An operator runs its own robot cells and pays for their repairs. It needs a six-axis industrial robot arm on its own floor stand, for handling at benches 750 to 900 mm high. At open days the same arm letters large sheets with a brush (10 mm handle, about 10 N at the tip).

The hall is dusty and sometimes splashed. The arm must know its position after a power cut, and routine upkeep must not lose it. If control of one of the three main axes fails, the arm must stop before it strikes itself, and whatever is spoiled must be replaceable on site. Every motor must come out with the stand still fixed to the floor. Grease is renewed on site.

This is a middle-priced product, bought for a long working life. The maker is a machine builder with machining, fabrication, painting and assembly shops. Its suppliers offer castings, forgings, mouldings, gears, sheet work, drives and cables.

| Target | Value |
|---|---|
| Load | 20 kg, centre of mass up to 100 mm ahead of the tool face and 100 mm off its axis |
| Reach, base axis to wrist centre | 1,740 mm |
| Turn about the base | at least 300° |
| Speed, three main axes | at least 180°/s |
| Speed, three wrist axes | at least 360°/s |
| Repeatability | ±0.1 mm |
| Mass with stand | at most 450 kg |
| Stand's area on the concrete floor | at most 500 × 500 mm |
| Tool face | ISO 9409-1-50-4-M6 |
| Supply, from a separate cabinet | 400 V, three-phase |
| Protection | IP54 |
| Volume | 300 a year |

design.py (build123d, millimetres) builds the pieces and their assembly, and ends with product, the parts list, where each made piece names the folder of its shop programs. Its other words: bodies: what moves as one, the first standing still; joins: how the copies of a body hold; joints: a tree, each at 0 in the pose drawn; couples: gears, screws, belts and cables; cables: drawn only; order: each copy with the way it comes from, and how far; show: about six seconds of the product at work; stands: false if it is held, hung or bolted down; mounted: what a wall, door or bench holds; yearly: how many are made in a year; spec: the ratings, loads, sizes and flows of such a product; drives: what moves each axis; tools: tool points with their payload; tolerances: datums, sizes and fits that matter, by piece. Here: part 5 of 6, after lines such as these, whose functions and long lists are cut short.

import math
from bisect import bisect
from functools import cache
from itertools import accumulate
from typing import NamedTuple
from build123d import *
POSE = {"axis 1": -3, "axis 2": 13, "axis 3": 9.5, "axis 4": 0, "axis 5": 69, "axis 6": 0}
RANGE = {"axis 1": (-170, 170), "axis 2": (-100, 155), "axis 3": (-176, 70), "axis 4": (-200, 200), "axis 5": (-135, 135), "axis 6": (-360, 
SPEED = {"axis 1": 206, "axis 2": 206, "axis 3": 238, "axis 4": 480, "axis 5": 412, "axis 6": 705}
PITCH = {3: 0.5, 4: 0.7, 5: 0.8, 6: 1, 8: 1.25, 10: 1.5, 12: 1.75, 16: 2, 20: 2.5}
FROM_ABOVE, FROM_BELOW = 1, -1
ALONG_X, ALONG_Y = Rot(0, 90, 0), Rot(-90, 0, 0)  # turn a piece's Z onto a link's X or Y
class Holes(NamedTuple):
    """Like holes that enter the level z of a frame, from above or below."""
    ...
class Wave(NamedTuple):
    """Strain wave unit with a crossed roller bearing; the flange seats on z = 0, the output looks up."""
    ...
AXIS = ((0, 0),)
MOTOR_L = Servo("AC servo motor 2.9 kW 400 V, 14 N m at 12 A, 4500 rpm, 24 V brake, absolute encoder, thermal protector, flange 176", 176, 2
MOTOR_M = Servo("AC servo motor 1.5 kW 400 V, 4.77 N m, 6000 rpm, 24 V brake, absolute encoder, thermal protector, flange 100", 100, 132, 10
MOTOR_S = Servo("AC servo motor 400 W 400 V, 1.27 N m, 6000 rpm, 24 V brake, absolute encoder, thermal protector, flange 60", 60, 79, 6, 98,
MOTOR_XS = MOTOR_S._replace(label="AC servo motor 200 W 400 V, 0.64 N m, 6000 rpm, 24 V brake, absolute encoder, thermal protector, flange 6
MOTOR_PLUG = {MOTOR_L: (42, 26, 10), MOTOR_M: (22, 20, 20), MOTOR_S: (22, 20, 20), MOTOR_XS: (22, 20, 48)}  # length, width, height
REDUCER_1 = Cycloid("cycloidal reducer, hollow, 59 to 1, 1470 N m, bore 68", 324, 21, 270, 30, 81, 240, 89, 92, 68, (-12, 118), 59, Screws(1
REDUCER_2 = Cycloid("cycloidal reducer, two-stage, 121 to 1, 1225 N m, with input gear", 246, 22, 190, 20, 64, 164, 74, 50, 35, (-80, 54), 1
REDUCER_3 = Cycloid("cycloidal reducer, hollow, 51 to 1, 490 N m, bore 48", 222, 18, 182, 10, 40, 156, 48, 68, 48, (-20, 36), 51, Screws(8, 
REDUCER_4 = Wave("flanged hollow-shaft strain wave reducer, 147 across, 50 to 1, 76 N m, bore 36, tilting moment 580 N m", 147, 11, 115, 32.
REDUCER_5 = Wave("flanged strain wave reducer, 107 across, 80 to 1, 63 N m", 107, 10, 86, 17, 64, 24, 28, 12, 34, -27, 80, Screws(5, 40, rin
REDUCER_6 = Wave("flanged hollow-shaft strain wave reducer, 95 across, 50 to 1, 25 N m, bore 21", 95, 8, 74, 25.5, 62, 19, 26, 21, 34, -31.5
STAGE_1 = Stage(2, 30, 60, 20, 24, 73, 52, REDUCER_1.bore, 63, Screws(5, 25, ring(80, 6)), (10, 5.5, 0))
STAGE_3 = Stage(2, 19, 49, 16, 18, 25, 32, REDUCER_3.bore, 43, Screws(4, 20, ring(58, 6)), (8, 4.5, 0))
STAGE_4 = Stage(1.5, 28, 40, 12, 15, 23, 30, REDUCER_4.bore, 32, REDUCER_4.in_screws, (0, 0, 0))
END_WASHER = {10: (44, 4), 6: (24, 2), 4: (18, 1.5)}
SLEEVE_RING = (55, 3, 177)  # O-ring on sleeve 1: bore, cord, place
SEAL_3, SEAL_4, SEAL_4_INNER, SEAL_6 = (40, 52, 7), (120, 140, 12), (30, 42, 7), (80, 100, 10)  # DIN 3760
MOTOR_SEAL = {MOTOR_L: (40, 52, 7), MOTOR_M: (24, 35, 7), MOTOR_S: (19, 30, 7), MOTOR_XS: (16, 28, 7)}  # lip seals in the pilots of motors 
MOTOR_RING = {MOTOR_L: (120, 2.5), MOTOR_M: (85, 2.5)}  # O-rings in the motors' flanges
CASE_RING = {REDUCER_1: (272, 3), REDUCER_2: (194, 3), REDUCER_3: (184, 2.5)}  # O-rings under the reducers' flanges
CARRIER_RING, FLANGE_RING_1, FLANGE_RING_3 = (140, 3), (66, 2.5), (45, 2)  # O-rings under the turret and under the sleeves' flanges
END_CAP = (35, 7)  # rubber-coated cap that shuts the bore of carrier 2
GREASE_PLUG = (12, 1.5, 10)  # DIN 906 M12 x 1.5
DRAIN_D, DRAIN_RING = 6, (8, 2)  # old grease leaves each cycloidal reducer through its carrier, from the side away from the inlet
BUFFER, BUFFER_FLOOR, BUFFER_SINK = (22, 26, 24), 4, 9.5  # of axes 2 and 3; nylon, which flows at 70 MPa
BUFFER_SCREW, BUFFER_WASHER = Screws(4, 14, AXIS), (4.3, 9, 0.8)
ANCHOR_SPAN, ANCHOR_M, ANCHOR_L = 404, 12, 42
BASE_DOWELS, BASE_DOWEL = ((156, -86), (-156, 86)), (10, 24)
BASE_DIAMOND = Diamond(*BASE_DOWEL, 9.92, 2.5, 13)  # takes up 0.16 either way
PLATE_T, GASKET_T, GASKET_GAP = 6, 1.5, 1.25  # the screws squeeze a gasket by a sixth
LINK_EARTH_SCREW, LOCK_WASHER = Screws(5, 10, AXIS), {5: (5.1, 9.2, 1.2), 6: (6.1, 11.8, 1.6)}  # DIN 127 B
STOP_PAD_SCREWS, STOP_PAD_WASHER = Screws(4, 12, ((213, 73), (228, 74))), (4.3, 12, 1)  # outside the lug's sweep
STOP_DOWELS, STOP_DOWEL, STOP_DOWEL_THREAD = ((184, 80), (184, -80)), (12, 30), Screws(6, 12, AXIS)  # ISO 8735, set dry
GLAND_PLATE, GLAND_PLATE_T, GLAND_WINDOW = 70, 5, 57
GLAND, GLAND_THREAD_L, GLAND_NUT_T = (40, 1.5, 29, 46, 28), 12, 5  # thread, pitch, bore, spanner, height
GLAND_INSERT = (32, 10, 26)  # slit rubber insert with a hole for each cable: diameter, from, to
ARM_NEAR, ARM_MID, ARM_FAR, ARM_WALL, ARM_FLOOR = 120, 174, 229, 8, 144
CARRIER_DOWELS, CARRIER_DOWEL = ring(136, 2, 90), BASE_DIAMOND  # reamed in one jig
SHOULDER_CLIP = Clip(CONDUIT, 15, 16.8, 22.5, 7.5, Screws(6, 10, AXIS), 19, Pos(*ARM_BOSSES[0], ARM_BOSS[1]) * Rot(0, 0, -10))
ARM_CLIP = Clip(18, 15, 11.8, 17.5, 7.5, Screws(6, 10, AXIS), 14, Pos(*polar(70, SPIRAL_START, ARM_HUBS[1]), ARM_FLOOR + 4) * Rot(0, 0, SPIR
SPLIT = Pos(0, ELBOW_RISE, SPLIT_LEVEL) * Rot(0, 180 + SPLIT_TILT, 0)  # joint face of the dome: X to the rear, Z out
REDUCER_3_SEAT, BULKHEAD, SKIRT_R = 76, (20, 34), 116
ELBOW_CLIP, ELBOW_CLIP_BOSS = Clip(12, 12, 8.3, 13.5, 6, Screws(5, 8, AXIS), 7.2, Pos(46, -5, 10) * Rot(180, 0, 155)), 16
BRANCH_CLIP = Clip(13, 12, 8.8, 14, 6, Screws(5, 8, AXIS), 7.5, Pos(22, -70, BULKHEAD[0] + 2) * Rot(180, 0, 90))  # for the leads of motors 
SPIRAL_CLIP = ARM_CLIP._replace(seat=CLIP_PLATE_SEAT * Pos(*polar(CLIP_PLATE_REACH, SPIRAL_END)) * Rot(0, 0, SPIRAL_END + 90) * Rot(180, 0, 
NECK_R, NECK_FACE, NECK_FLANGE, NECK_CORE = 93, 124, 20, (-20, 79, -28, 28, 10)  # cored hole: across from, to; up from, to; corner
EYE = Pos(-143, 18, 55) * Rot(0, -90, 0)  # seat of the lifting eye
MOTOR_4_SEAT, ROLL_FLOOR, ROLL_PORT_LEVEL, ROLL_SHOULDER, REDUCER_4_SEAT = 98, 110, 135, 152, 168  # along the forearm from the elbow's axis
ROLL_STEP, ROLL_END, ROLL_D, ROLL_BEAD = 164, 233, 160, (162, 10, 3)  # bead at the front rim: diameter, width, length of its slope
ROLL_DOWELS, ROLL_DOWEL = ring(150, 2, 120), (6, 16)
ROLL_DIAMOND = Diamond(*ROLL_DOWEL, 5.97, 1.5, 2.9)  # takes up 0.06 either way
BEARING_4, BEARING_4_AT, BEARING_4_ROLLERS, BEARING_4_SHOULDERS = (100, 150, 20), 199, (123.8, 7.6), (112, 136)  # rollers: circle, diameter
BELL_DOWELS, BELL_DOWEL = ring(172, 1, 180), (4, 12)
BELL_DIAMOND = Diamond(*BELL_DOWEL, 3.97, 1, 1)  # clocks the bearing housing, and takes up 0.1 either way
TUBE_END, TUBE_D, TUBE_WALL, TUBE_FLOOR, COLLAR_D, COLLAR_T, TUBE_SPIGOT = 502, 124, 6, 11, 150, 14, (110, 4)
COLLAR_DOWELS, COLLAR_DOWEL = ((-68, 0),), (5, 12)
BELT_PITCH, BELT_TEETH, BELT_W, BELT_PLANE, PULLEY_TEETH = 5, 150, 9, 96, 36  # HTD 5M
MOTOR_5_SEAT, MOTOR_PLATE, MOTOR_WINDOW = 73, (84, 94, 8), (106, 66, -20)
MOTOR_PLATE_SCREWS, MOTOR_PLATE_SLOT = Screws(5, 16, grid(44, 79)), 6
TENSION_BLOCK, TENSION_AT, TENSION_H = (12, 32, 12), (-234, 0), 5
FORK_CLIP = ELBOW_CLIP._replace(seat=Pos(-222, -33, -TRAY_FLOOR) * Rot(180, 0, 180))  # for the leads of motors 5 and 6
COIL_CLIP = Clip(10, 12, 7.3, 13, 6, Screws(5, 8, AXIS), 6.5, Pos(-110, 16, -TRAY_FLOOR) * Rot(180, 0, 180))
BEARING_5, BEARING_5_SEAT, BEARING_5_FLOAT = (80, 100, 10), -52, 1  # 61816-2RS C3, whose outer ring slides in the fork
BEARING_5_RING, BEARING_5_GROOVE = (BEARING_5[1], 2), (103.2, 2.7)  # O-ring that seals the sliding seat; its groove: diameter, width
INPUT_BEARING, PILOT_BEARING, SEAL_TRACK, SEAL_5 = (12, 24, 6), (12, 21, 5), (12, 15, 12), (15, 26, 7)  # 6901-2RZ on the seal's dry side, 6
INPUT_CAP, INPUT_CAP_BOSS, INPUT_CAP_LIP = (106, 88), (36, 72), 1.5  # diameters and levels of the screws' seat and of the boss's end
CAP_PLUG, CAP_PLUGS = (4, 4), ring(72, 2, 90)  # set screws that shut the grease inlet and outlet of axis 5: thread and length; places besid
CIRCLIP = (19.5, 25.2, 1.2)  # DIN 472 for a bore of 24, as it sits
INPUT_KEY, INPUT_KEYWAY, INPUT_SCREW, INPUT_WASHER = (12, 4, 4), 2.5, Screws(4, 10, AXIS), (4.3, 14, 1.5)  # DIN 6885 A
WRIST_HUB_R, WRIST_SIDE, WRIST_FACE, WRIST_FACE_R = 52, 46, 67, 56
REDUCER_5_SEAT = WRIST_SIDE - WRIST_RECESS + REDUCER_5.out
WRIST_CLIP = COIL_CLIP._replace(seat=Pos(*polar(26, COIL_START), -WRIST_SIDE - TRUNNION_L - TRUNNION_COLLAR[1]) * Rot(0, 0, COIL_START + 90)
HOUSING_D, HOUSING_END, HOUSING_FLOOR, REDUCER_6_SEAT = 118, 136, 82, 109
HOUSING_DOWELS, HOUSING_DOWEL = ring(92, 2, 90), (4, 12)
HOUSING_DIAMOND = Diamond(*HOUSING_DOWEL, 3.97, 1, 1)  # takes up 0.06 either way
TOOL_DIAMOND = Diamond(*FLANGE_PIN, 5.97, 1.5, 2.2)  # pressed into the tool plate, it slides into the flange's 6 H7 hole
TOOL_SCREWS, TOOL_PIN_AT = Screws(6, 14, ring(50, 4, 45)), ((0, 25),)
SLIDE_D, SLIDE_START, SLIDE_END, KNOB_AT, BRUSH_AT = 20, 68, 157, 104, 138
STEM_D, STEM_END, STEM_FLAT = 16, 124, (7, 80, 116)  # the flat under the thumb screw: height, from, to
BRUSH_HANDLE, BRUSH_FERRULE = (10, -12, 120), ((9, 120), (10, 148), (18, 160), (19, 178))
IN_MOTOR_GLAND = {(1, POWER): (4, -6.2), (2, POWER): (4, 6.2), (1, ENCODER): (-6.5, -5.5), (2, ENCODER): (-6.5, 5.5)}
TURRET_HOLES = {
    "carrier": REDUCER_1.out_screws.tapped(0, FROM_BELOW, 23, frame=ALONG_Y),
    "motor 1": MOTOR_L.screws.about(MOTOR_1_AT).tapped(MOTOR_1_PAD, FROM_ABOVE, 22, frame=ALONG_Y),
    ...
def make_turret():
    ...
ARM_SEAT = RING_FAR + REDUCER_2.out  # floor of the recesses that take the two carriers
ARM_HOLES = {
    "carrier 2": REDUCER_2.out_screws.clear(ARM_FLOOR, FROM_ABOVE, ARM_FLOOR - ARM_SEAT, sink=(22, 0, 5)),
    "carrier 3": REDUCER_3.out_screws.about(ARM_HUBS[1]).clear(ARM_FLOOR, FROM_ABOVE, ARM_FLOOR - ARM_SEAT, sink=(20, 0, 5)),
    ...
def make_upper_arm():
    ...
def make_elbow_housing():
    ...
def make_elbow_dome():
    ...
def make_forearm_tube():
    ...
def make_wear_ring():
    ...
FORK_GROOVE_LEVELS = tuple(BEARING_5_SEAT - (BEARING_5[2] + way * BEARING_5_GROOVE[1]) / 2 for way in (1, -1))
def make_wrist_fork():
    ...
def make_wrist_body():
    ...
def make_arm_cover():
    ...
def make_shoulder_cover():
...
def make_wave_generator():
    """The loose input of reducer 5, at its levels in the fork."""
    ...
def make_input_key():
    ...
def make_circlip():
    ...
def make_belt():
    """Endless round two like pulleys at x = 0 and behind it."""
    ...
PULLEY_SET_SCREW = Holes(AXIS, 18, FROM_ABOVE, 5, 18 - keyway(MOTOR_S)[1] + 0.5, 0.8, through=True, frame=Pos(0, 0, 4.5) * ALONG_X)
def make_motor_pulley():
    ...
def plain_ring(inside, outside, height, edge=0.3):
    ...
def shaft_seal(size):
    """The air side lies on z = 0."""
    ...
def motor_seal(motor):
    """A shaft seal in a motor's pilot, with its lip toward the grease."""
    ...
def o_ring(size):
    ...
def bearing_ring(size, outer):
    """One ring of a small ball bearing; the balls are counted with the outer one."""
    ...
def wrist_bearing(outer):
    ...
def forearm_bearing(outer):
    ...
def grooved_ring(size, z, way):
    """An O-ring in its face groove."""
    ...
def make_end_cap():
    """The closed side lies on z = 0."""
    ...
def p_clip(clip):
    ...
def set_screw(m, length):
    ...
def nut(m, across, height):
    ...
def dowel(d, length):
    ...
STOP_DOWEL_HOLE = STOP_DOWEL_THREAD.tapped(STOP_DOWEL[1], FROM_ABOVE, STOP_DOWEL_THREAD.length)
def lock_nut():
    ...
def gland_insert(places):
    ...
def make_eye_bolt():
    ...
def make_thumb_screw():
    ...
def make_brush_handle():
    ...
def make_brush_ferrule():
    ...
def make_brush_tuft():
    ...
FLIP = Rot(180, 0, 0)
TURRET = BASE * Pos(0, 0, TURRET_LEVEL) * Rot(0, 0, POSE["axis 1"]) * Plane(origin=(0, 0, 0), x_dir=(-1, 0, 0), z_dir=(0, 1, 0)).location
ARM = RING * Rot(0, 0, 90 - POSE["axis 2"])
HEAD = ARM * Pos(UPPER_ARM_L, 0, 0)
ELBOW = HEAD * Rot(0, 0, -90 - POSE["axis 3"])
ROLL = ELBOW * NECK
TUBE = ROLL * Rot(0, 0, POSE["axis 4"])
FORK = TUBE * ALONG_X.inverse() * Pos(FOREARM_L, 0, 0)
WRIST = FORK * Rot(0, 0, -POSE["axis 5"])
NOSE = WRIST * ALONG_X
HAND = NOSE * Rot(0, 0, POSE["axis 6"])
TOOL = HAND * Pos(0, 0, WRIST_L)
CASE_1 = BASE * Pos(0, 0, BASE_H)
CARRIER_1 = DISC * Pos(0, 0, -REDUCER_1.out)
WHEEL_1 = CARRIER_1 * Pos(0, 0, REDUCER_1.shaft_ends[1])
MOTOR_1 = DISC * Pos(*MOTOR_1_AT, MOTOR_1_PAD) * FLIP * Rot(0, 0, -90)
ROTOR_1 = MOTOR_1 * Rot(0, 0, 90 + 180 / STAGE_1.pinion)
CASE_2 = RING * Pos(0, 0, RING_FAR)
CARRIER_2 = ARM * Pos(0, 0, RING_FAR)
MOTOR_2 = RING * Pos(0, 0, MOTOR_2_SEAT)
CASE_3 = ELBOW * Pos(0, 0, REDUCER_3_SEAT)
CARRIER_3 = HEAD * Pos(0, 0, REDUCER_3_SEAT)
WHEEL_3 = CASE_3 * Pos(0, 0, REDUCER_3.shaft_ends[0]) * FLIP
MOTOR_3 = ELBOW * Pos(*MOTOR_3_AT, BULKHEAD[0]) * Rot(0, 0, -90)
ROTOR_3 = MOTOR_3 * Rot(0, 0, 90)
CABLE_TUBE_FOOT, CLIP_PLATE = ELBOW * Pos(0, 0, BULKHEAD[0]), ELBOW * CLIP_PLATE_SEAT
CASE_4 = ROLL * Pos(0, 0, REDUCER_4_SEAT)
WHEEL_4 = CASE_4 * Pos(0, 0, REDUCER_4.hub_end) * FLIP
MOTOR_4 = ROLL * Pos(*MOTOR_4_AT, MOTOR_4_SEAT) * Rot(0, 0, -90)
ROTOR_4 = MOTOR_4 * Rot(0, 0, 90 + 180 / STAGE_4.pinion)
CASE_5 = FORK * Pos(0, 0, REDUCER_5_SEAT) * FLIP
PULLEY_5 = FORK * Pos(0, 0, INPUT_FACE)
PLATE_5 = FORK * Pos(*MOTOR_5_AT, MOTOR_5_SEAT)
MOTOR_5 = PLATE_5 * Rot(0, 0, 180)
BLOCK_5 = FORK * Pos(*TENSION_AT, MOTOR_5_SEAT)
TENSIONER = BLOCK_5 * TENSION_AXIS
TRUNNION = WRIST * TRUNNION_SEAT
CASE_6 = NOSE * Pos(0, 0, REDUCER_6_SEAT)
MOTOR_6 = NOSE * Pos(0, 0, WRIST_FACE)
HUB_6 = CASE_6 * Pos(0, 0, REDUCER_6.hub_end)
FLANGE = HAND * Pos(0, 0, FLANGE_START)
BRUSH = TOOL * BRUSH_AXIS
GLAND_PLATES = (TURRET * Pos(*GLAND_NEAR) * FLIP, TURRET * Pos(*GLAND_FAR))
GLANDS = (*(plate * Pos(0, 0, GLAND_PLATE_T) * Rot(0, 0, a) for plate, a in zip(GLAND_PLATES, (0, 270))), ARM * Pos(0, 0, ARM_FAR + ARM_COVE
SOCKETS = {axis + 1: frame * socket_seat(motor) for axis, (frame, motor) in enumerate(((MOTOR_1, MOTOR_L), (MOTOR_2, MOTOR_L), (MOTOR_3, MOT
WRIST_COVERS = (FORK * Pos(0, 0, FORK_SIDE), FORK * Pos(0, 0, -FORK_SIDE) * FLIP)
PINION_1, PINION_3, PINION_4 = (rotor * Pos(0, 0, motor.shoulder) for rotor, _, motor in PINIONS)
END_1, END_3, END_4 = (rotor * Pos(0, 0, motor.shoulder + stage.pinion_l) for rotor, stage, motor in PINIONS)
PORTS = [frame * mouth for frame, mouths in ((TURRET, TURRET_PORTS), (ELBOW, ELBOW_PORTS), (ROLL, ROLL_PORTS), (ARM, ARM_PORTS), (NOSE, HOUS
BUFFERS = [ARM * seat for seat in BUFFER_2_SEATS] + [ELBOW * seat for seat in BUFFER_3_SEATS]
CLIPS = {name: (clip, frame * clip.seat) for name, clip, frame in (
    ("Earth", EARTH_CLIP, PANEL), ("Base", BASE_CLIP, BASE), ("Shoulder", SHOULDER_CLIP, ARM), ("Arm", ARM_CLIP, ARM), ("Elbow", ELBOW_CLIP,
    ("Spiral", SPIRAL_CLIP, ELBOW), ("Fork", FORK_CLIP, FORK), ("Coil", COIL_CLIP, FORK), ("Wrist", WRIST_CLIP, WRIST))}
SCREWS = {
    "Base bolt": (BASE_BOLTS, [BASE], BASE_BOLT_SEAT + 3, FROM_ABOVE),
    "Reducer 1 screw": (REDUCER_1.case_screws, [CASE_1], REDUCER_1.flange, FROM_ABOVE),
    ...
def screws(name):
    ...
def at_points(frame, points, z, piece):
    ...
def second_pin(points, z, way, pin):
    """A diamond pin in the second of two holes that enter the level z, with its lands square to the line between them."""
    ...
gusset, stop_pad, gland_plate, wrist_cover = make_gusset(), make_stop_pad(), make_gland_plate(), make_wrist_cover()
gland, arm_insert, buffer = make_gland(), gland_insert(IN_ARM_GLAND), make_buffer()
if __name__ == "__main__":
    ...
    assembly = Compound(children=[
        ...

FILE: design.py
        *screws("Reducer 1 screw"),  # Reducer 1 screw
        WHEEL_1 * make_centre_gear_1(),  # Centre gear 1-1
        *screws("Gear 1 screw"),  # Gear 1 screw
        CARRIER_1 * grooved_ring(*CARRIER_GROOVES[REDUCER_1][0]),  # Carrier ring-1
        TURRET * make_turret(),  # Turret-1
        *screws("Turret screw"),  # Turret screw
        CARRIER_1 * Pos(0, 0, -REDUCER_1.depth) * make_sleeve_1(),  # Sleeve 1-1
        CARRIER_1 * Pos(0, 0, SLEEVE_RING[2] - REDUCER_1.depth) * o_ring(SLEEVE_RING[:2]),  # Sleeve ring-1
        CARRIER_1 * grooved_ring(*CARRIER_GROOVES[REDUCER_1][1]),  # Sleeve 1 flange ring-1
        *screws("Sleeve 1 screw"),  # Sleeve 1 screw
        *[place * motor_case(MOTOR_L) for place in (MOTOR_1, MOTOR_2)],  # Large motor case
        *[place * motor_insert(MOTOR_L, 0) for place in (MOTOR_1, MOTOR_2)],  # Large motor stator
        *[place * motor_insert(MOTOR_L, 1) for place in (MOTOR_1, MOTOR_2)],  # Large motor brake
        *[place * motor_insert(MOTOR_L, 2) for place in (MOTOR_1, MOTOR_2)],  # Large motor encoder
        *[place * motor_rotor(MOTOR_L) for place in (ROTOR_1, MOTOR_2)],  # Large motor rotor
        *[place * grooved_ring(MOTOR_RING[MOTOR_L], 0, -1) for place in (MOTOR_1, MOTOR_2)],  # Large motor ring
        *[place * motor_seal(MOTOR_L) for place in (MOTOR_1, MOTOR_2)],  # Large motor seal
        *screws("Large motor screw"),  # Large motor screw
        *[SOCKETS[axis] * motor_hood() for axis in (1, 2)],  # Large motor plug
        *[SOCKETS[axis] * Pos(0, 0, (GASKET_GAP - GASKET_T) / 2) * motor_hood_gasket() for axis in (1, 2)],  # Motor plug gasket
        *screws("Motor plug screw"),  # Motor plug screw
        *screws("Turret earth screw"),  # Turret earth screw
        PINION_1 * make_pinion_1(),  # Pinion 1-1
        END_1 * plain_ring(10.5, *END_WASHER[10]),  # Pinion 1 washer-1
        *screws("Pinion 1 screw"),  # Pinion 1 screw
        *[place * gland_plate for place in GLAND_PLATES],  # Gland plate
        *screws("Gland plate screw"),  # Gland plate screw
        *[place * gland for place in GLANDS],  # Gland
        *[place * Pos(0, 0, -GLAND_PLATE_T - GLAND_NUT_T) * lock_nut() for place in GLANDS],  # Gland nut
        GLANDS[0] * gland_insert(IN_MOTOR_GLAND),  # Motor gland insert-1
        *[place * arm_insert for place in (GLANDS[1], GLANDS[2] * Pos(0, 0, sum(GLAND_INSERT[1:])) * FLIP)],  # Arm gland insert
        *[place * set_screw(GREASE_PLUG[0], GREASE_PLUG[2]) for place in PORTS],  # Grease plug
        # axis 2
        CASE_2 * cycloid_case(REDUCER_2),  # Reducer 2 case-1
        *[CASE_2 * Pos(0, 0, z) * cycloid_bearing(REDUCER_2) for z in main_bearings(REDUCER_2)[1]],  # Reducer 2 bearing
        CARRIER_2 * cycloid_carrier(REDUCER_2),  # Reducer 2 carrier-1
        CASE_2 * cycloid_input(REDUCER_2),  # Reducer 2 input-1
        CASE_2 * grooved_ring(CASE_RING[REDUCER_2], 0, 1),  # Reducer 2 ring-1
        *screws("Reducer 2 screw"),  # Reducer 2 screw
        *screws("Input gear screw"),  # Input gear screw
        CARRIER_2 * Pos(0, 0, REDUCER_2.out) * FLIP * make_end_cap(),  # End cap-1
        ARM * make_upper_arm(),  # Upper arm-1
        *screws("Shoulder screw"),  # Shoulder screw
        *[hub * second_pin(CARRIER_DOWELS[::way], ARM_SEAT, FROM_BELOW, CARRIER_DOWEL) for hub in (ARM, HEAD) for way in (-1, 1)],  # Carrier dowel
        *[frame * place * grooved_ring(DRAIN_RING, 0, -1) for frame, holes in ((TURRET, TURRET_HOLES["drain"]), (ARM, ARM_HOLES["drain 2"]), (ARM, ARM_HOLES["drain 3"])) for place in holes.places],  # Drain ring
        *[place * buffer for place in BUFFERS],  # Buffer
        *[place * Pos(0, 0, BUFFER_FLOOR) * plain_ring(*BUFFER_WASHER, 0) for place in BUFFERS],  # Buffer washer
        *screws("Buffer screw"),  # Buffer screw
        *screws("Arm earth screw"),  # Arm earth screw
        ARM * SHOULDER_CLIP.seat * p_clip(SHOULDER_CLIP),  # Shoulder clip-1
        *screws("Shoulder clip screw"),  # Shoulder clip screw
        ARM * ARM_CLIP.seat * p_clip(ARM_CLIP),  # Arm clip-1
        *screws("Arm clip screw"),  # Arm clip screw
        ARM * Pos(0, 0, ARM_FAR) * make_shoulder_cover(),  # Shoulder cover-1
        HEAD * Pos(0, 0, ARM_FAR) * make_arm_cover(),  # Arm cover-1
        *screws("Arm cover screw"),  # Arm cover screw
        # axis 3
        CASE_3 * cycloid_case(REDUCER_3),  # Reducer 3 case-1
        *[CASE_3 * Pos(0, 0, z) * cycloid_bearing(REDUCER_3) for z in main_bearings(REDUCER_3)[1]],  # Reducer 3 bearing
        CARRIER_3 * cycloid_carrier(REDUCER_3),  # Reducer 3 carrier-1
        CASE_3 * cycloid_input(REDUCER_3),  # Reducer 3 input-1
        CASE_3 * grooved_ring(CASE_RING[REDUCER_3], 0, 1),  # Reducer 3 ring-1
        *screws("Reducer 3 screw"),  # Reducer 3 screw
        *screws("Elbow screw"),  # Elbow screw
        WHEEL_3 * make_centre_gear_3(),  # Centre gear 3-1
        *screws("Gear 3 screw"),  # Gear 3 screw
        HEAD * Pos(0, 0, ARM_SEAT) * FLIP * make_sleeve_3(),  # Sleeve 3-1
        CARRIER_3 * grooved_ring(*CARRIER_GROOVES[REDUCER_3][0]),  # Sleeve 3 flange ring-1
        *screws("Sleeve 3 screw"),  # Sleeve 3 screw
        ELBOW * make_elbow_housing(),  # Elbow housing-1
        ELBOW * Pos(0, 0, BULKHEAD[1] - SEAL_3[2]) * shaft_seal(SEAL_3),  # Sleeve 3 seal-1
        ELBOW * EYE * make_eye_bolt(),  # Eye bolt-1
        ELBOW * ELBOW_CLIP.seat * p_clip(ELBOW_CLIP),  # Elbow clip-1
        *screws("Elbow clip screw"),  # Elbow clip screw
        ELBOW * BRANCH_CLIP.seat * p_clip(BRANCH_CLIP),  # Branch clip-1
        *screws("Branch clip screw"),  # Branch clip screw
        CABLE_TUBE_FOOT * make_cable_tube(),  # Cable tube-1
        *screws("Cable tube screw"),  # Cable tube screw
        CLIP_PLATE * make_clip_plate(),  # Clip plate-1
        *screws("Clip plate screw"),  # Clip plate screw
        ELBOW * SPIRAL_CLIP.seat * p_clip(SPIRAL_CLIP),  # Spiral clip-1
        *screws("Spiral clip screw"),  # Spiral clip screw
        MOTOR_3 * motor_case(MOTOR_M),  # Elbow motor case-1
        MOTOR_3 * motor_insert(MOTOR_M, 0),  # Elbow motor stator-1
        MOTOR_3 * motor_insert(MOTOR_M, 1),  # Elbow motor brake-1
        MOTOR_3 * motor_insert(MOTOR_M, 2),  # Elbow motor encoder-1
        ROTOR_3 * motor_rotor(MOTOR_M),  # Elbow motor rotor-1
        MOTOR_3 * grooved_ring(MOTOR_RING[MOTOR_M], 0, -1),  # Elbow motor ring-1
        MOTOR_3 * motor_seal(MOTOR_M),  # Elbow motor seal-1
        *screws("Motor 3 screw"),  # Motor 3 screw
        SOCKETS[3] * motor_plug(MOTOR_M),  # Elbow motor plug-1
        PINION_3 * make_pinion_3(),  # Pinion 3-1
        END_3 * plain_ring(6.4, *END_WASHER[6]),  # Pinion 3 washer-1
        *screws("Pinion 3 screw"),  # Pinion 3 screw
        ELBOW * SPLIT * make_elbow_dome(),  # Elbow dome-1
        *screws("Dome screw"),  # Dome screw
        # axis 4
        ROLL * make_roll_housing(),  # Roll housing-1
        ROLL * Pos(*ROLL_DOWELS[0], NECK_FACE - ROLL_DOWEL[1] / 2) * dowel(*ROLL_DOWEL),  # Roll dowel-1
        ROLL * second_pin(ROLL_DOWELS, NECK_FACE, FROM_ABOVE, ROLL_DIAMOND),  # Roll diamond pin-1
        *screws("Roll housing screw"),  # Roll housing screw
        ROLL * Pos(0, 0, MOTOR_4_SEAT) * make_sleeve_4(),  # Sleeve 4-1
        *[place * motor_case(MOTOR_S) for place in (MOTOR_4, MOTOR_5)],  # Wrist motor case
        *[place * motor_insert(MOTOR_S, 0) for place in (MOTOR_4, MOTOR_5)],  # Wrist motor stator
        *[place * motor_insert(MOTOR_S, 1) for place in (MOTOR_4, MOTOR_5)],  # Wrist motor brake
        *[place * motor_insert(MOTOR_S, 2) for place in (MOTOR_4, MOTOR_5)],  # Wrist motor encoder
        *[place * motor_rotor(MOTOR_S) for place in (ROTOR_4, MOTOR_5)],  # Wrist motor rotor
        MOTOR_4 * motor_seal(MOTOR_S),  # Wrist motor seal-1
        *screws("Small motor screw"),  # Small motor screw
        *[SOCKETS[axis] * motor_plug(MOTOR_S) for axis in (4, 5)],  # Wrist motor plug
        PINION_4 * make_pinion_4(),  # Pinion 4-1
        END_4 * plain_ring(4.3, *END_WASHER[4]),  # Pinion 4 washer-1
        *screws("Pinion 4 screw"),  # Pinion 4 screw
        WHEEL_4 * make_centre_gear_4(),  # Centre gear 4-1
        *screws("Gear 4 screw"),  # Gear 4 screw
        CASE_4 * wave_housing(REDUCER_4),  # Reducer 4 housing-1
        TUBE * Pos(0, 0, REDUCER_4_SEAT) * wave_output(REDUCER_4),  # Reducer 4 output-1
        CASE_4 * wave_input(REDUCER_4),  # Reducer 4 input-1
        *screws("Reducer 4 screw"),  # Reducer 4 screw
        ROLL * make_thrust_ring(),  # Thrust ring-1
        TUBE * Pos(0, 0, DRIVE_PLATE_AT) * make_drive_plate(),  # Drive plate-1
        *screws("Drive plate screw"),  # Drive plate screw
        TUBE * make_forearm_hub(),  # Forearm hub-1
        ROLL * Pos(0, 0, BEARING_4_AT) * forearm_bearing(True),  # Forearm bearing outer ring-1
        TUBE * Pos(0, 0, BEARING_4_AT) * forearm_bearing(False),  # Forearm bearing inner ring-1
        ROLL * make_bearing_housing(),  # Bearing housing-1
        ROLL * second_pin(AXIS + BELL_DOWELS, ROLL_SHOULDER, FROM_ABOVE, BELL_DIAMOND),  # Bearing housing dowel-1
        *screws("Bearing housing screw"),  # Bearing housing screw
        TUBE * make_seal_carrier(),  # Seal carrier-1
        *screws("Seal carrier screw"),  # Seal carrier screw
        ROLL * Pos(0, 0, ROLL_END) * FLIP * shaft_seal(SEAL_4),  # Forearm seal-1
        TUBE * make_forearm_tube(),  # Forearm tube-1
        TUBE * make_wear_ring(),  # Wear ring-1
        TUBE * Pos(0, 0, HUB_AT + SEAL_4_INNER[2]) * FLIP * shaft_seal(SEAL_4_INNER),  # Sleeve 4 seal-1
        *screws("Tube screw"),  # Tube screw
        # axis 5
        FORK * make_wrist_fork(),  # Wrist fork-1
        *screws("Collar screw"),  # Collar screw
        *at_points(TUBE, COLLAR_DOWELS, TUBE_END - COLLAR_DOWEL[1] / 2, dowel(*COLLAR_DOWEL)),  # Collar dowel
        FORK * FORK_CLIP.seat * p_clip(FORK_CLIP),  # Fork clip-1
        *screws("Fork clip screw"),  # Fork clip screw
        FORK * COIL_CLIP.seat * p_clip(COIL_CLIP),  # Coil clip-1
        *screws("Coil clip screw"),  # Coil clip screw
        WRIST * WRIST_CLIP.seat * p_clip(WRIST_CLIP),  # Wrist clip-1
        *screws("Wrist clip screw"),  # Wrist clip screw
        *[place * wrist_cover for place in WRIST_COVERS],  # Wrist cover
        *screws("Wrist cover screw"),  # Wrist cover screw
        CASE_5 * wave_housing(REDUCER_5),  # Reducer 5 housing-1
        WRIST * Pos(0, 0, REDUCER_5_SEAT) * FLIP * wave_output(REDUCER_5),  # Reducer 5 output-1
        FORK * make_wave_generator(),  # Reducer 5 input-1
        FORK * make_input_cap(),  # Input cap-1
        *at_points(FORK, CAP_PLUGS, INPUT_CAP_TOP, set_screw(*CAP_PLUG)),  # Cap plug
        FORK * make_input_shaft(),  # Input shaft-1
        FORK * Pos(0, 0, INPUT_BEARING_AT) * bearing_ring(INPUT_BEARING, True),  # Input bearing outer ring-1
        FORK * Pos(0, 0, INPUT_BEARING_AT) * bearing_ring(INPUT_BEARING, False),  # Input bearing inner ring-1
        FORK * Pos(0, 0, INPUT_BEARING_AT - CIRCLIP[2]) * make_circlip(),  # Input circlip-1
        FORK * Pos(0, 0, INPUT_CAP_BOSS[1] + SEAL_5[2]) * FLIP * shaft_seal(SEAL_5),  # Input seal-1
        FORK * Pos(0, 0, SEAL_TRACK_AT) * plain_ring(*SEAL_TRACK),  # Seal track-1
        FORK * KEY_SEAT * make_input_key(),  # Input key-1
        FORK * Pos(0, 0, PILOT_BEARING_AT) * bearing_ring(PILOT_BEARING, True),  # Pilot bearing outer ring-1
        FORK * Pos(0, 0, PILOT_BEARING_AT) * bearing_ring(PILOT_BEARING, False),  # Pilot bearing inner ring-1
        FORK * Pos(0, 0, PILOT_BEARING_AT - INPUT_WASHER[2]) * plain_ring(*INPUT_WASHER),  # Input washer-1
        *screws("Input shaft screw"),  # Input shaft screw
        *screws("Reducer 5 screw"),  # Reducer 5 screw
        PULLEY_5 * make_wrist_pulley(),  # Wrist pulley-1
        *screws("Pulley screw"),  # Pulley screw
        FORK * Pos(0, 0, BELT_PLANE) * make_belt(),  # Belt-1
        MOTOR_5 * Pos(0, 0, MOTOR_S.shoulder) * make_motor_pulley(),  # Motor pulley-1
        MOTOR_5 * Pos(0, 0, MOTOR_S.shoulder) * PULLEY_SET_SCREW.frame * Pos(0, 0, MOTOR_S.shaft / 2 + MOTOR_S.key[1] + 8) * set_screw(5, 8),  # Pulley set screw-1
        PLATE_5 * make_motor_plate(),  # Motor plate-1
        *at_points(PLATE_5, MOTOR_PLATE_SCREWS.points, MOTOR_PLATE[2], plain_ring(5.3, 10, 1, 0)),  # Motor plate washer
        *screws("Motor plate screw"),  # Motor plate screw
        BLOCK_5 * make_tension_block(),  # Tension block-1
        *screws("Tension block screw"),  # Tension block screw
        *screws("Tension screw"),  # Tension screw
        TENSIONER * Pos(0, 0, TENSION_BLOCK[0] / 2) * nut(4, 7, 3.2),  # Tension nut-1
        FORK * Pos(0, 0, sum(FORK_GROOVE_LEVELS) / 2) * o_ring(BEARING_5_RING),  # Fork ring-1
        FORK * Pos(0, 0, BEARING_5_SEAT) * FLIP * wrist_bearing(True),  # Wrist bearing outer ring-1
        WRIST * Pos(0, 0, BEARING_5_SEAT) * FLIP * wrist_bearing(False),  # Wrist bearing inner ring-1
        TRUNNION * make_trunnion(),  # Trunnion-1
        *screws("Trunnion screw"),  # Trunnion screw
        WRIST * make_wrist_body(),  # Wrist body-1
        *screws("Wrist screw"),  # Wrist screw
        # axis 6
        NOSE * make_flange_housing(),  # Flange housing-1
        NOSE * Pos(*HOUSING_DOWELS[0], WRIST_FACE - HOUSING_DOWEL[1] / 2) * dowel(*HOUSING_DOWEL),  # Housing dowel-1
        NOSE * second_pin(HOUSING_DOWELS, WRIST_FACE, FROM_ABOVE, HOUSING_DIAMOND),  # Housing diamond pin-1
        *screws("Flange housing screw"),  # Flange housing screw
        MOTOR_6 * motor_case(MOTOR_XS),  # Flange motor case-1
        MOTOR_6 * motor_insert(MOTOR_XS, 0),  # Flange motor stator-1
        MOTOR_6 * motor_insert(MOTOR_XS, 1),  # Flange motor brake-1
        MOTOR_6 * motor_insert(MOTOR_XS, 2),  # Flange motor encoder-1
        MOTOR_6 * motor_rotor(MOTOR_XS),  # Flange motor rotor-1
        MOTOR_6 * motor_seal(MOTOR_XS),  # Flange motor seal-1
        SOCKETS[6] * motor_plug(MOTOR_XS),  # Flange motor plug-1
        HUB_6 * make_drive_hub(),  # Drive hub-1
        *screws("Drive hub screw"),  # Drive hub screw
        CASE_6 * wave_housing(REDUCER_6),  # Reducer 6 housing-1
        HAND * Pos(0, 0, REDUCER_6_SEAT) * wave_output(REDUCER_6),  # Reducer 6 output-1
        CASE_6 * wave_input(REDUCER_6),  # Reducer 6 input-1
        *screws("Reducer 6 screw"),  # Reducer 6 screw
        NOSE * Pos(0, 0, HOUSING_END) * FLIP * shaft_seal(SEAL_6),  # Flange seal-1
        FLANGE * make_tool_flange(),  # Tool flange-1
        *screws("Flange screw"),  # Flange screw
        # brush holder
        TOOL * second_pin(AXIS + TOOL_PIN_AT, 0, FROM_BELOW, TOOL_DIAMOND),  # Tool pin-1
        TOOL * make_tool_plate(),  # Tool plate-1
        *screws("Tool screw"),  # Tool screw
        TOOL * make_brush_post(),  # Brush post-1
        *screws("Post screw"),  # Post screw
        TOOL * make_brush_slide(),  # Brush slide-1
        TOOL * Pos(STEM_FLAT[0] + 8, 0, KNOB_AT) * ALONG_X * make_thumb_screw(),  # Thumb screw-1
        TOOL * Pos(0, 0, BRUSH_AT + BRUSH_HANDLE[0] / 2 + 12) * set_screw(6, 12),  # Brush set screw-1
        BRUSH * make_brush_handle(),  # Brush handle-1
        BRUSH * make_brush_ferrule(),  # Brush ferrule-1
        BRUSH * make_brush_tuft(),  # Brush tuft-1
    ])


# ================================================================ the product
ORANGE, BLACK, RED = "#f08c14 paint", "black paint", "#d8262c paint"
IRON, CAST_AL, BAR_AL, STEEL, GEAR_STEEL = "ductile iron", "aluminium A356", "aluminium 6061-T6", "mild steel S235", "case-hardening steel 16MnCr5"

# The iron is EN-GJS-500-7 and the cast steel G20Mn5, normalised; the aluminium castings are solution treated and aged to T6 at the foundry
MADE = {
    "Foot plate": (STEEL, RED), "Column": (STEEL, RED), "Top plate": (STEEL, RED), "Gusset": (STEEL, RED),
    "Base": (IRON, BLACK), "Stop block": ("cast steel", BLACK), "Stop pad": ("PA6", "black plastic"),
    "Connector box": (CAST_AL, BLACK), "Box gasket": ("rubber NBR", "black rubber"), "Connector plate": (STEEL, BLACK),
    "Battery board": ("FR4", "green plastic"), "Battery gasket": ("rubber NBR", "black rubber"), "Battery cover": ("PA12", "black plastic"),
    "Turret": (IRON, ORANGE), "Gland plate": (STEEL, BLACK), "Upper arm": (IRON, ORANGE),
    "Shoulder cover": ("aluminium 5052-H32", ORANGE), "Arm cover": ("aluminium 5052-H32", ORANGE),
    **{f"{kind} {axis}": (GEAR_STEEL, "bright steel") for kind in ("Centre gear", "Pinion") for axis in (1, 3, 4)},
    "Sleeve 1": (BAR_AL, "aluminium"), "Sleeve 3": ("steel C45", "bright steel"), "Sleeve 4": ("steel C45", "bright steel"),
    "Elbow housing": (CAST_AL, ORANGE), "Elbow dome": (CAST_AL, ORANGE), "Roll housing": (BAR_AL, ORANGE),
    "Forearm tube": (CAST_AL, ORANGE), "Wrist fork": (CAST_AL, ORANGE), "Wrist cover": (CAST_AL, ORANGE), "Wrist body": (CAST_AL, ORANGE),
    "Wrist pulley": (BAR_AL, "aluminium"), "Motor plate": (BAR_AL, "aluminium"), "Tension block": (STEEL, "blackened steel"), "Trunnion": (BAR_AL, "aluminium"),
    "Flange housing": (BAR_AL, ORANGE), "Drive hub": ("steel C45", "bright steel"), "Tool flange": ("steel C45", "blackened steel"),
    "Tool plate": (BAR_AL, "aluminium"), "Brush post": ("stainless steel 303", "stainless steel"), "Brush slide": ("stainless steel 303", "stainless steel"),
    "Buffer": ("PA6", "black plastic"), "Wear ring": ("steel C45", "ground steel"), "Input cap": (BAR_AL, "aluminium"), "Input shaft": ("steel C45", "bright steel"),
    "Bearing housing": ("aluminium 7075-T6", ORANGE), "Thrust ring": (BAR_AL, "aluminium"), "Forearm hub": ("steel C45", "bright steel"), "Drive plate": ("spring steel", "bright steel"), "Seal carrier": (BAR_AL, "aluminium"),
    "Cable tube": (BAR_AL, "aluminium"), "Clip plate": (STEEL, "zinc steel"),
}


def threads(*sets):
    """The tapped holes of a piece, as the product lists them."""
    return [{"male": False, "d": h.d, "pitch": h.pitch, "from": list(place.position), "to": list((place * Pos(0, 0, -h.depth)).position)} for h in sets if h.pitch for place in h.places]


def male(d, pitch, start, end):
    return [{"male": True, "d": d, "pitch": pitch, "from": [0, 0, start], "to": [0, 0, end]}]


def bought(name, material, finish, grams, **more):
    return {"bought": name, "material": material, "finish": finish, "grams": round(grams, 1), **more}


MOTOR_CONNECTOR = "servo motor plug, 3 x 40 A 690 V, earth and 10 signal contacts, IP65, with screwed hood, gasket and glands M20 and M12"


def motor_pieces(name, motor):
    hooded = motor is MOTOR_L
    return {
        f"{name} case": bought(motor.label, "aluminium", BLACK, 0.25 * motor.grams, threads=threads(MOTOR_HOOD_HOLES) if hooded else []),
        f"{name} stator": bought(motor.label, "electrical steel and copper", "copper", 0.42 * motor.grams),
        f"{name} brake": bought(motor.label, "steel", "zinc steel", 0.07 * motor.grams),
        f"{name} encoder": bought(motor.label, "plastic", "green plastic", 0.02 * motor.grams),
        f"{name} rotor": bought(motor.label, "steel", "bright steel", 0.24 * motor.grams, threads=threads(motor_thread(motor))),
        f"{name} plug": bought(MOTOR_CONNECTOR, "aluminium", BLACK, 85) if hooded else bought(motor.label, "plastic", "black plastic", 0.0015 * math.prod(MOTOR_PLUG[motor])),
    }


def cycloid_pieces(name, unit, finish):
    return {
        f"{name} case": bought(unit.label, "alloy steel", finish, 0.26 * unit.grams),
        f"{name} bearing": bought(unit.label, "bearing steel", "ground steel", 0.04 * unit.grams),
        f"{name} carrier": bought(unit.label, "alloy steel", "grey steel", 0.61 * unit.grams, threads=threads(*carrier_holes(unit))),
        f"{name} input": bought(unit.label, "alloy steel", "bright steel", 0.05 * unit.grams, threads=[] if unit is REDUCER_2 else threads(input_holes(unit))),
        f"{name} ring": {"bought": "ORING {}x{}".format(*CASE_RING[unit])},
    }


def wave_pieces(name, unit):
    share = 0.04 if unit is REDUCER_5 else 0.09  # of the mass, in the input
    return {
        f"{name} housing": bought(unit.label, "alloy steel", "grey steel", (0.79 - share) * unit.grams),
        f"{name} output": bought(unit.label, "bearing steel", "bright steel", 0.21 * unit.grams, threads=threads(output_holes(unit))),
        f"{name} input": bought(unit.label, "alloy steel", "bright steel", share * unit.grams, threads=[] if unit is REDUCER_5 else threads(input_holes(unit))),
    }


def seal_piece(size, grams):
    return bought("rotary shaft seal {} x {} x {}, type A, fkm".format(*size), "rubber FKM", "black rubber", grams)


POWER_CONNECTOR = "heavy-duty connector size 16 B, modular, 6 x 40 A 690 V and 12 x 16 A 500 V and earth, IP65, with hood and gland"
ENCODER_CONNECTOR = "heavy-duty connector size 10 B, 42 x 10 A 250 V and earth, IP65, with hood and gland"
CABLE_GLAND = "brass cable gland M40 x 1.5 with a slit multi-hole insert and lock nut, IP65"
BALL_BEARING, BRUSH_UNIT = "thin section bearing 80 x 100 x 10, radial, C3, sealed, 15 kN", "calligraphy brush, goat hair, 60 mm"
ROLLER_BEARING = "crossed roller bearing 100 x 150 x 20, split outer ring, 50.9 kN"
SEALED_BEARING = "deep groove ball bearing 6901-2RZ, 12 x 24 x 6, sealed and greased for life, 2.9 kN"
PIECES = {
    **{name: {"folder": name.lower().replace(" ", "_"), "material": material, "finish": finish} for name, (material, finish) in MADE.items()},
    # Socket screws are of class 12.9, zinc flake coated, and set in thread locker, which also seals those in through holes
    **{name: {"bought": f"ISO4762 M{size.m}x{size.length}", "finish": "zinc steel"} for name, (size, *_) in SCREWS.items() if not size.low},
    **{name: bought(f"low head socket screw DIN7984 M{size.m}x{size.length}, class 10.9", "steel", "zinc steel", 9, threads=male(size.m, PITCH[size.m], -size.length, 0)) for name, (size, *_) in SCREWS.items() if size.low},
    **motor_pieces("Large motor", MOTOR_L), **motor_pieces("Elbow motor", MOTOR_M), **motor_pieces("Wrist motor", MOTOR_S), **motor_pieces("Flange motor", MOTOR_XS),
    **cycloid_pieces("Reducer 1", REDUCER_1, BLACK), **cycloid_pieces("Reducer 2", REDUCER_2, "grey steel"), **cycloid_pieces("Reducer 3", REDUCER_3, "grey steel"),
    **wave_pieces("Reducer 4", REDUCER_4), **wave_pieces("Reducer 5", REDUCER_5), **wave_pieces("Reducer 6", REDUCER_6),
    **{name: {"bought": "ORING {}x{}".format(*size)} for name, size in (("Large motor ring", MOTOR_RING[MOTOR_L]), ("Elbow motor ring", MOTOR_RING[MOTOR_M]), ("Sleeve ring", SLEEVE_RING[:2]),
                                                                       ("Carrier ring", CARRIER_RING), ("Sleeve 1 flange ring", FLANGE_RING_1), ("Sleeve 3 flange ring", FLANGE_RING_3), ("Drain ring", DRAIN_RING), ("Fork ring", BEARING_5_RING))},
    "End cap": bought("gearbox end cap {} x {}, rubber-coated steel".format(*END_CAP), "rubber NBR", "black rubber", 8),
    "Sleeve 3 seal": seal_piece(SEAL_3, 12), "Sleeve 4 seal": seal_piece(SEAL_4_INNER, 9), "Forearm seal": seal_piece(SEAL_4, 105), "Flange seal": seal_piece(SEAL_6, 62), "Input seal": seal_piece(SEAL_5, 5),
    "Large motor seal": seal_piece(MOTOR_SEAL[MOTOR_L], 12), "Elbow motor seal": seal_piece(MOTOR_SEAL[MOTOR_M], 7), "Wrist motor seal": seal_piece(MOTOR_SEAL[MOTOR_S], 6), "Flange motor seal": seal_piece(MOTOR_SEAL[MOTOR_XS], 5),
    "Anchor": bought("chemical anchor stud M12, its end above the floor", "steel", "zinc steel", 37, threads=male(ANCHOR_M, PITCH[ANCHOR_M], 0, ANCHOR_L)),  # 110 more is bonded in the concrete
    "Anchor washer": {"bought": "ISO7089 M12"}, "Anchor nut": {"bought": "ISO4032 M12"},
    "Buffer washer": {"bought": "ISO7089 M4"}, "Pad washer": bought("large washer for M4, ISO 7093, {} x {} x {}".format(*STOP_PAD_WASHER), "steel", "zinc steel", 0.8),
    "Base washer": {"bought": "ISO7089 M16"}, "Motor plate washer": {"bought": "ISO7089 M5"}, "Tension nut": {"bought": "ISO4032 M4"}, "Earth nut": {"bought": "ISO4032 M6"},
    **{name: {"bought": "ISO2338 {}x{}".format(*size)} for name, size in (("Base dowel", BASE_DOWEL), ("Roll dowel", ROLL_DOWEL),
                                                                         ("Collar dowel", COLLAR_DOWEL), ("Housing dowel", HOUSING_DOWEL))},
    **{name: bought(f"hardened diamond locating pin, shank {pin.d}, head {pin.head}, lands {pin.land}, {pin.length} long", "steel", "ground steel", pin.grams)
       for name, pin in (("Base diamond pin", BASE_DIAMOND), ("Carrier dowel", CARRIER_DOWEL), ("Roll diamond pin", ROLL_DIAMOND), ("Bearing housing dowel", BELL_DIAMOND),
                         ("Housing diamond pin", HOUSING_DIAMOND), ("Tool pin", TOOL_DIAMOND))},
    **{f"Pinion {axis} washer": bought(f"shaft end washer for M{m}, {END_WASHER[m][0]} x {END_WASHER[m][1]}", "steel", "blackened steel", grams) for axis, m, grams in ((1, 10, 45), (3, 6, 7), (4, 4, 3))},
    "Pulley set screw": {"bought": "ISO4026 M5x8"}, "Brush set screw": {"bought": "ISO4026 M6x12"},
    "Input bearing outer ring": bought(SEALED_BEARING, "bearing steel", "ground steel", 7), "Input bearing inner ring": bought(SEALED_BEARING, "bearing steel", "ground steel", 4),
    "Pilot bearing outer ring": {"bought": "BEARING 6801"}, "Pilot bearing inner ring": {"bought": "BEARING 6801"},
    "Input circlip": bought("retaining ring for bores DIN472 24 x 1.2", "spring steel", "blackened steel", 1.7), "Input key": bought("parallel key DIN6885 A 4 x 4 x 12", "steel", "bright steel", 1.4),
    "Seal track": bought("hardened and ground inner ring IR 12 x 15 x 12", "bearing steel", "ground steel", 5.9), "Input washer": bought("shaft end washer for M4, 14 x 1.5", "steel", "blackened steel", 1.6),
    **{f"{name} clip": bought(f"rubber-lined P-clip DIN3016 {clip.d} x {clip.width}, M{clip.screw.m}", "steel", "zinc steel", clip.grams) for name, (clip, _) in CLIPS.items()},
    "Grease plug": bought("taper screw plug DIN906 M12x1.5, steel, hexagon socket 6", "steel", "zinc steel", 7, threads=male(*GREASE_PLUG[:2], -GREASE_PLUG[2], 0)),
    "Cap plug": bought("hexagon socket set screw M{} x {}".format(*CAP_PLUG), "steel", "zinc steel", 0.3, threads=male(CAP_PLUG[0], PITCH[CAP_PLUG[0]], -CAP_PLUG[1], 0)),
    "Gland": bought(CABLE_GLAND, "brass", "nickel", 210, threads=male(*GLAND[:2], -GLAND_THREAD_L, 0)),
    "Gland nut": bought(CABLE_GLAND, "brass", "nickel", 24, threads=threads(Holes(AXIS, GLAND_NUT_T, FROM_ABOVE, GLAND[0], GLAND_NUT_T, GLAND[1]))),
    "Motor gland insert": bought(CABLE_GLAND, "rubber NBR", "black rubber", 11), "Arm gland insert": bought(CABLE_GLAND, "rubber NBR", "black rubber", 12),
    "Eye bolt": bought("eye bolt DIN580 M20, 1200 kg", "forged steel C15E", ORANGE, 419, threads=male(20, PITCH[20], -30, 0)),
    "Plug base": bought(ENCODER_CONNECTOR, "aluminium", "light grey paint", 170), "Plug hood": bought(ENCODER_CONNECTOR, "aluminium", "light grey paint", 250),
    "Power plug base": bought(POWER_CONNECTOR, "aluminium", "light grey paint", 230), "Power plug hood": bought(POWER_CONNECTOR, "aluminium", "light grey paint", 330),
    "Earth terminal": bought("bare ring terminal 6 mm2, M6", "copper", "tin", 2.1), "Bonding terminal": bought("crimped ring terminal for M5 and wires of 1.5 to 2.5 mm2", "copper", "tin", 0.85), "Earth washer": {"bought": "ISO7089 M6"},
    **{f"{name} lock washer": bought("spring lock washer M{}, DIN 127 B, {} x {} x {}".format(m, *LOCK_WASHER[m]), "spring steel", "zinc steel", grams) for name, m, grams in (("Earth", 6, 0.9), ("Bonding", 5, 0.4))},
    "Stop dowel": bought("hardened parallel pin with internal thread M6, ISO8735 {} x {}".format(*STOP_DOWEL), "steel", "ground steel", 24, threads=threads(STOP_DOWEL_HOLE)),
    "Motor plug gasket": bought(MOTOR_CONNECTOR, "rubber NBR", "black rubber", 2),
    "Forearm bearing outer ring": bought(ROLLER_BEARING, "bearing steel", "ground steel", 832), "Forearm bearing inner ring": bought(ROLLER_BEARING, "bearing steel", "ground steel", 618),
    "Board spacer": bought("spacer sleeve 3.2 x 6 x 3", "aluminium", "aluminium", 0.2),
    "Belt": bought("timing belt round-tooth 5 mm, 9 wide, endless, 750 long, 150 teeth", "rubber", "black rubber", 23, flexible=True),
    "Motor pulley": bought("timing pulley HTD 5M, 36 teeth, 9 mm belt, bore 14, keyway", "aluminium 6061", "aluminium", 105, threads=threads(PULLEY_SET_SCREW)),
    "Wrist bearing outer ring": bought(BALL_BEARING, "bearing steel", "ground steel", 80), "Wrist bearing inner ring": bought(BALL_BEARING, "bearing steel", "ground steel", 72),
    "Thumb screw": bought("knurled thumb screw M6 x 8, high, head 24", "steel", "blackened steel", 24, threads=male(6, 1, -8, 0)),
    "Brush handle": bought(BRUSH_UNIT, "bamboo", "dark grey paint", 10), "Brush ferrule": bought(BRUSH_UNIT, "plastic", "#1e5fd0 plastic", 25), "Brush tuft": bought(BRUSH_UNIT, "hair", "#f0e4e0 plastic", 30),
}


def each(*names):
    """Copies by name: "Pin-2" is that copy, ("Pin", 4) the first four, ("Pin", 3, 4) the third and fourth, and a set of screws all of its own."""
    found = []
    for name in names:
        if isinstance(name, tuple):
            found += [f"{name[0]}-{k}" for k in range(name[1] if len(name) == 3 else 1, name[-1] + 1)]
        else:
            found += each((name, len(SCREWS[name][0].points) * len(SCREWS[name][1]))) if name in SCREWS else [name]
    return found


def pin_pair(name):
    return f"{name} dowel-1", f"{name} diamond pin-1"


def stator(name, copy=1):
    return [f"{name} {part}-{copy}" for part in ("case", "stator", "brake", "encoder")]


def motor_unit(name, copy=1):
    return stator(name, copy) + [f"{name} rotor-{copy}"]


def cycloid_unit(axis):
    return [f"Reducer {axis} {part}" for part in ("case-1", "bearing-1", "bearing-2", "carrier-1", "input-1")]


def wave_unit(axis):
    return [f"Reducer {axis} {part}-1" for part in ("housing", "output", "input")]


def spot(frame, at=(0, 0, 0)):
    return [round(v, 3) for v in (frame * Pos(*at)).position]


def heading(frame, way=(0, 0, 1)):
    return [round(v, 6) for v in ((frame * Pos(*way)).position - frame.position).normalized()]


BODIES = {
    "base": ["Foot plate-1"],
    "turret": each("Turret-1", "Reducer 1 carrier-1", "Turret screw", "Carrier ring-1", "Sleeve 1-1", "Sleeve ring-1", "Sleeve 1 flange ring-1", "Sleeve 1 screw", *stator("Large motor"), *stator("Large motor", 2), ("Large motor ring", 2), ("Large motor seal", 2), "Large motor screw",
                   ("Gland plate", 2), "Gland plate screw", ("Gland", 2), ("Gland nut", 2), "Motor gland insert-1", "Arm gland insert-1", ("Grease plug", 4), "Drain ring-1", ("Large motor plug", 2),
                   ("Motor plug gasket", 2), "Motor plug screw", "Bonding terminal-6", "Bonding lock washer-6", "Turret earth screw",
                   "Reducer 2 case-1", ("Reducer 2 bearing", 2), "Reducer 2 ring-1", "Reducer 2 screw"),
    "upper arm": each("Upper arm-1", "Reducer 2 carrier-1", "Shoulder screw", "Shoulder cover-1", "Arm cover-1", "Arm cover screw", "Gland-3", "Gland nut-3", "Arm gland insert-2", ("Buffer", 4), ("Buffer washer", 4), ("Buffer screw", 4), "End cap-1",
                      ("Carrier dowel", 4), ("Drain ring", 2, 3), ("Grease plug", 9, 10), "Shoulder clip-1", "Shoulder clip screw", "Arm clip-1", "Arm clip screw", "Bonding terminal-7", "Bonding lock washer-7", "Arm earth screw",
                      "Reducer 3 carrier-1", "Elbow screw", "Sleeve 3-1", "Sleeve 3 flange ring-1", "Sleeve 3 screw"),
    "elbow": each("Elbow housing-1", "Reducer 3 case-1", ("Reducer 3 bearing", 2), "Reducer 3 ring-1", "Reducer 3 screw", "Sleeve 3 seal-1", "Eye bolt-1", ("Buffer", 5, 6), ("Buffer washer", 5, 6), ("Buffer screw", 5, 6), ("Grease plug", 5, 8),
                  *stator("Elbow motor"), "Elbow motor ring-1", "Elbow motor seal-1", "Motor 3 screw", "Elbow dome-1", "Dome screw", "Roll housing-1", *pin_pair("Roll"), "Roll housing screw", "Sleeve 4-1",
                  *stator("Wrist motor"), "Wrist motor seal-1", ("Small motor screw", 4), "Reducer 4 housing-1", "Reducer 4 screw", "Forearm seal-1", "Elbow clip-1", "Elbow clip screw",
                  "Cable tube-1", "Cable tube screw", "Clip plate-1", "Clip plate screw", "Spiral clip-1", "Spiral clip screw",
                  "Branch clip-1", "Branch clip screw", "Elbow motor plug-1", "Wrist motor plug-1", "Thrust ring-1", "Forearm bearing outer ring-1", "Bearing housing-1", "Bearing housing dowel-1", "Bearing housing screw"),
    "forearm": each("Forearm tube-1", "Reducer 4 output-1", "Sleeve 4 seal-1", "Tube screw", "Wrist fork-1", "Collar screw", ("Wrist cover", 2), "Wrist cover screw", "Reducer 5 housing-1", "Reducer 5 screw", "Belt-1", "Fork clip-1", "Fork clip screw",
                    *stator("Wrist motor", 2), ("Small motor screw", 5, 8), "Motor plate-1", ("Motor plate washer", 4), "Motor plate screw", "Tension block-1", "Tension block screw", "Tension screw", "Tension nut-1", "Fork ring-1", "Wrist bearing outer ring-1",
                    "Wear ring-1", "Collar dowel-1", "Coil clip-1", "Coil clip screw", "Wrist motor plug-2", "Input cap-1", ("Cap plug", 2), "Input bearing outer ring-1", "Input circlip-1", "Input seal-1",
                    "Drive plate-1", "Drive plate screw", "Forearm hub-1", "Forearm bearing inner ring-1", "Seal carrier-1", "Seal carrier screw"),
    "wrist": each("Wrist body-1", "Reducer 5 output-1", "Wrist screw", "Wrist bearing inner ring-1", "Trunnion-1", "Trunnion screw", "Flange housing-1", *pin_pair("Housing"), "Flange housing screw",
                  *stator("Flange motor"), "Flange motor seal-1", ("Grease plug", 11, 12), ("Small motor screw", 9, 12), "Reducer 6 housing-1", "Reducer 6 screw", "Flange seal-1", "Flange motor plug-1", "Wrist clip-1", "Wrist clip screw", "Pilot bearing outer ring-1"),
    "hand": each("Tool flange-1", "Reducer 6 output-1", "Flange screw", "Tool pin-1", "Tool plate-1", "Tool screw", "Brush post-1", "Post screw", "Brush slide-1", "Thumb screw-1", "Brush set screw-1", "Brush handle-1", "Brush ferrule-1", "Brush tuft-1"),
    **{f"input {axis}": each(f"Reducer {axis} input-1", f"Centre gear {axis}-1", f"Gear {axis} screw") for axis in (1, 3, 4)},
    **{f"rotor {axis}": each(f"{motor} rotor-1", f"Pinion {axis}-1", f"Pinion {axis} washer-1", f"Pinion {axis} screw") for axis, motor in ((1, "Large motor"), (3, "Elbow motor"), (4, "Wrist motor"))},
    "rotor 2": each("Large motor rotor-2", "Reducer 2 input-1", "Input gear screw"),
    "input 5": each("Input shaft-1", "Reducer 5 input-1", "Input key-1", "Seal track-1", "Input bearing inner ring-1", "Pilot bearing inner ring-1", "Input washer-1", "Input shaft screw", "Wrist pulley-1", "Pulley screw"),
    "rotor 5": each("Wrist motor rotor-2", "Motor pulley-1", "Pulley set screw-1"),
    "rotor 6": each("Flange motor rotor-1", "Drive hub-1", "Drive hub screw", "Reducer 6 input-1"),
}


def hinge(name, on, moves, frame, way=1):
    limits = {"range": [end - POSE[name] for end in RANGE[name]]} if name in RANGE else {}
    return {"name": name, "type": "hinge", "on": on, "moves": moves, "at": spot(frame), "axis": heading(frame, (0, 0, way)), **limits}


JOINTS = [
    hinge("axis 1", "base", "turret", CASE_1), hinge("axis 2", "turret", "upper arm", CASE_2, -1), hinge("axis 3", "upper arm", "elbow", CASE_3, -1),
    hinge("axis 4", "elbow", "forearm", CASE_4), hinge("axis 5", "forearm", "wrist", FORK, -1), hinge("axis 6", "wrist", "hand", CASE_6),
    *(hinge(name, on, name, frame, way) for name, on, frame, way in (
        ("input 1", "turret", WHEEL_1, 1), ("rotor 1", "turret", MOTOR_1, -1), ("rotor 2", "turret", MOTOR_2, -1), ("input 3", "elbow", WHEEL_3, 1), ("rotor 3", "elbow", MOTOR_3, -1),
        ("input 4", "elbow", WHEEL_4, -1), ("rotor 4", "elbow", MOTOR_4, 1), ("input 5", "forearm", PULLEY_5, -1), ("rotor 5", "forearm", MOTOR_5, -1), ("rotor 6", "wrist", MOTOR_6, 1))),
]
# For each axis: motor, its copy, reducer, spur stage, the reducer's member that the next link turns with or against, and the sense of its input.
TRAINS = {
    1: ("Large motor", 1, MOTOR_L, REDUCER_1, STAGE_1, "carrier", 1), 2: ("Large motor", 2, MOTOR_L, REDUCER_2, None, "carrier", 1), 3: ("Elbow motor", 1, MOTOR_M, REDUCER_3, STAGE_3, "carrier", -1),
    4: ("Wrist motor", 1, MOTOR_S, REDUCER_4, STAGE_4, "output", -1), 5: ("Wrist motor", 2, MOTOR_S, REDUCER_5, None, "output", -1), 6: ("Flange motor", 1, MOTOR_XS, REDUCER_6, None, "output", -1),
}
COUPLES = [
    *({"follows": f"{'rotor' if axis in (2, 6) else 'input'} {axis}", "drive": f"axis {axis}", "ratio": sense * unit.ratio, "between": [f"Reducer {axis} input-1", f"Reducer {axis} {member}-1"], "unit": True}
      for axis, (_, _, _, unit, _, member, sense) in TRAINS.items()),
    *({"follows": f"rotor {axis}", "drive": f"input {axis}", "ratio": -stage.wheel / stage.pinion, "between": [f"Pinion {axis}-1", f"Centre gear {axis}-1"]} for axis, (_, _, _, _, stage, _, _) in TRAINS.items() if stage),
    {"follows": "rotor 5", "drive": "input 5", "between": ["Motor pulley-1", "Wrist pulley-1"], "belt": "Belt-1"},
]
EFFICIENCY, MOTOR_OVERLOAD, CYCLOID_OVERLOAD = 0.78, 3, 2.5


def drive(axis):
    """What the motor gives through its gearing, and no more than the reducer bears."""
    name, copy, motor, unit, stage, _, _ = TRAINS[axis]
    gives = motor.torque * unit.ratio * (stage.wheel / stage.pinion if stage else 1) * EFFICIENCY
    rated, peak = unit.torque if isinstance(unit, Wave) else (unit.torque, CYCLOID_OVERLOAD * unit.torque)
    return {"joint": f"axis {axis}", "by": [f"{name} stator-{copy}", f"{name} rotor-{copy}"], "rated": int(min(gives, rated)), "peak": int(min(MOTOR_OVERLOAD * gives, peak)), "speed": SPEED[f"axis {axis}"], "brake": True}
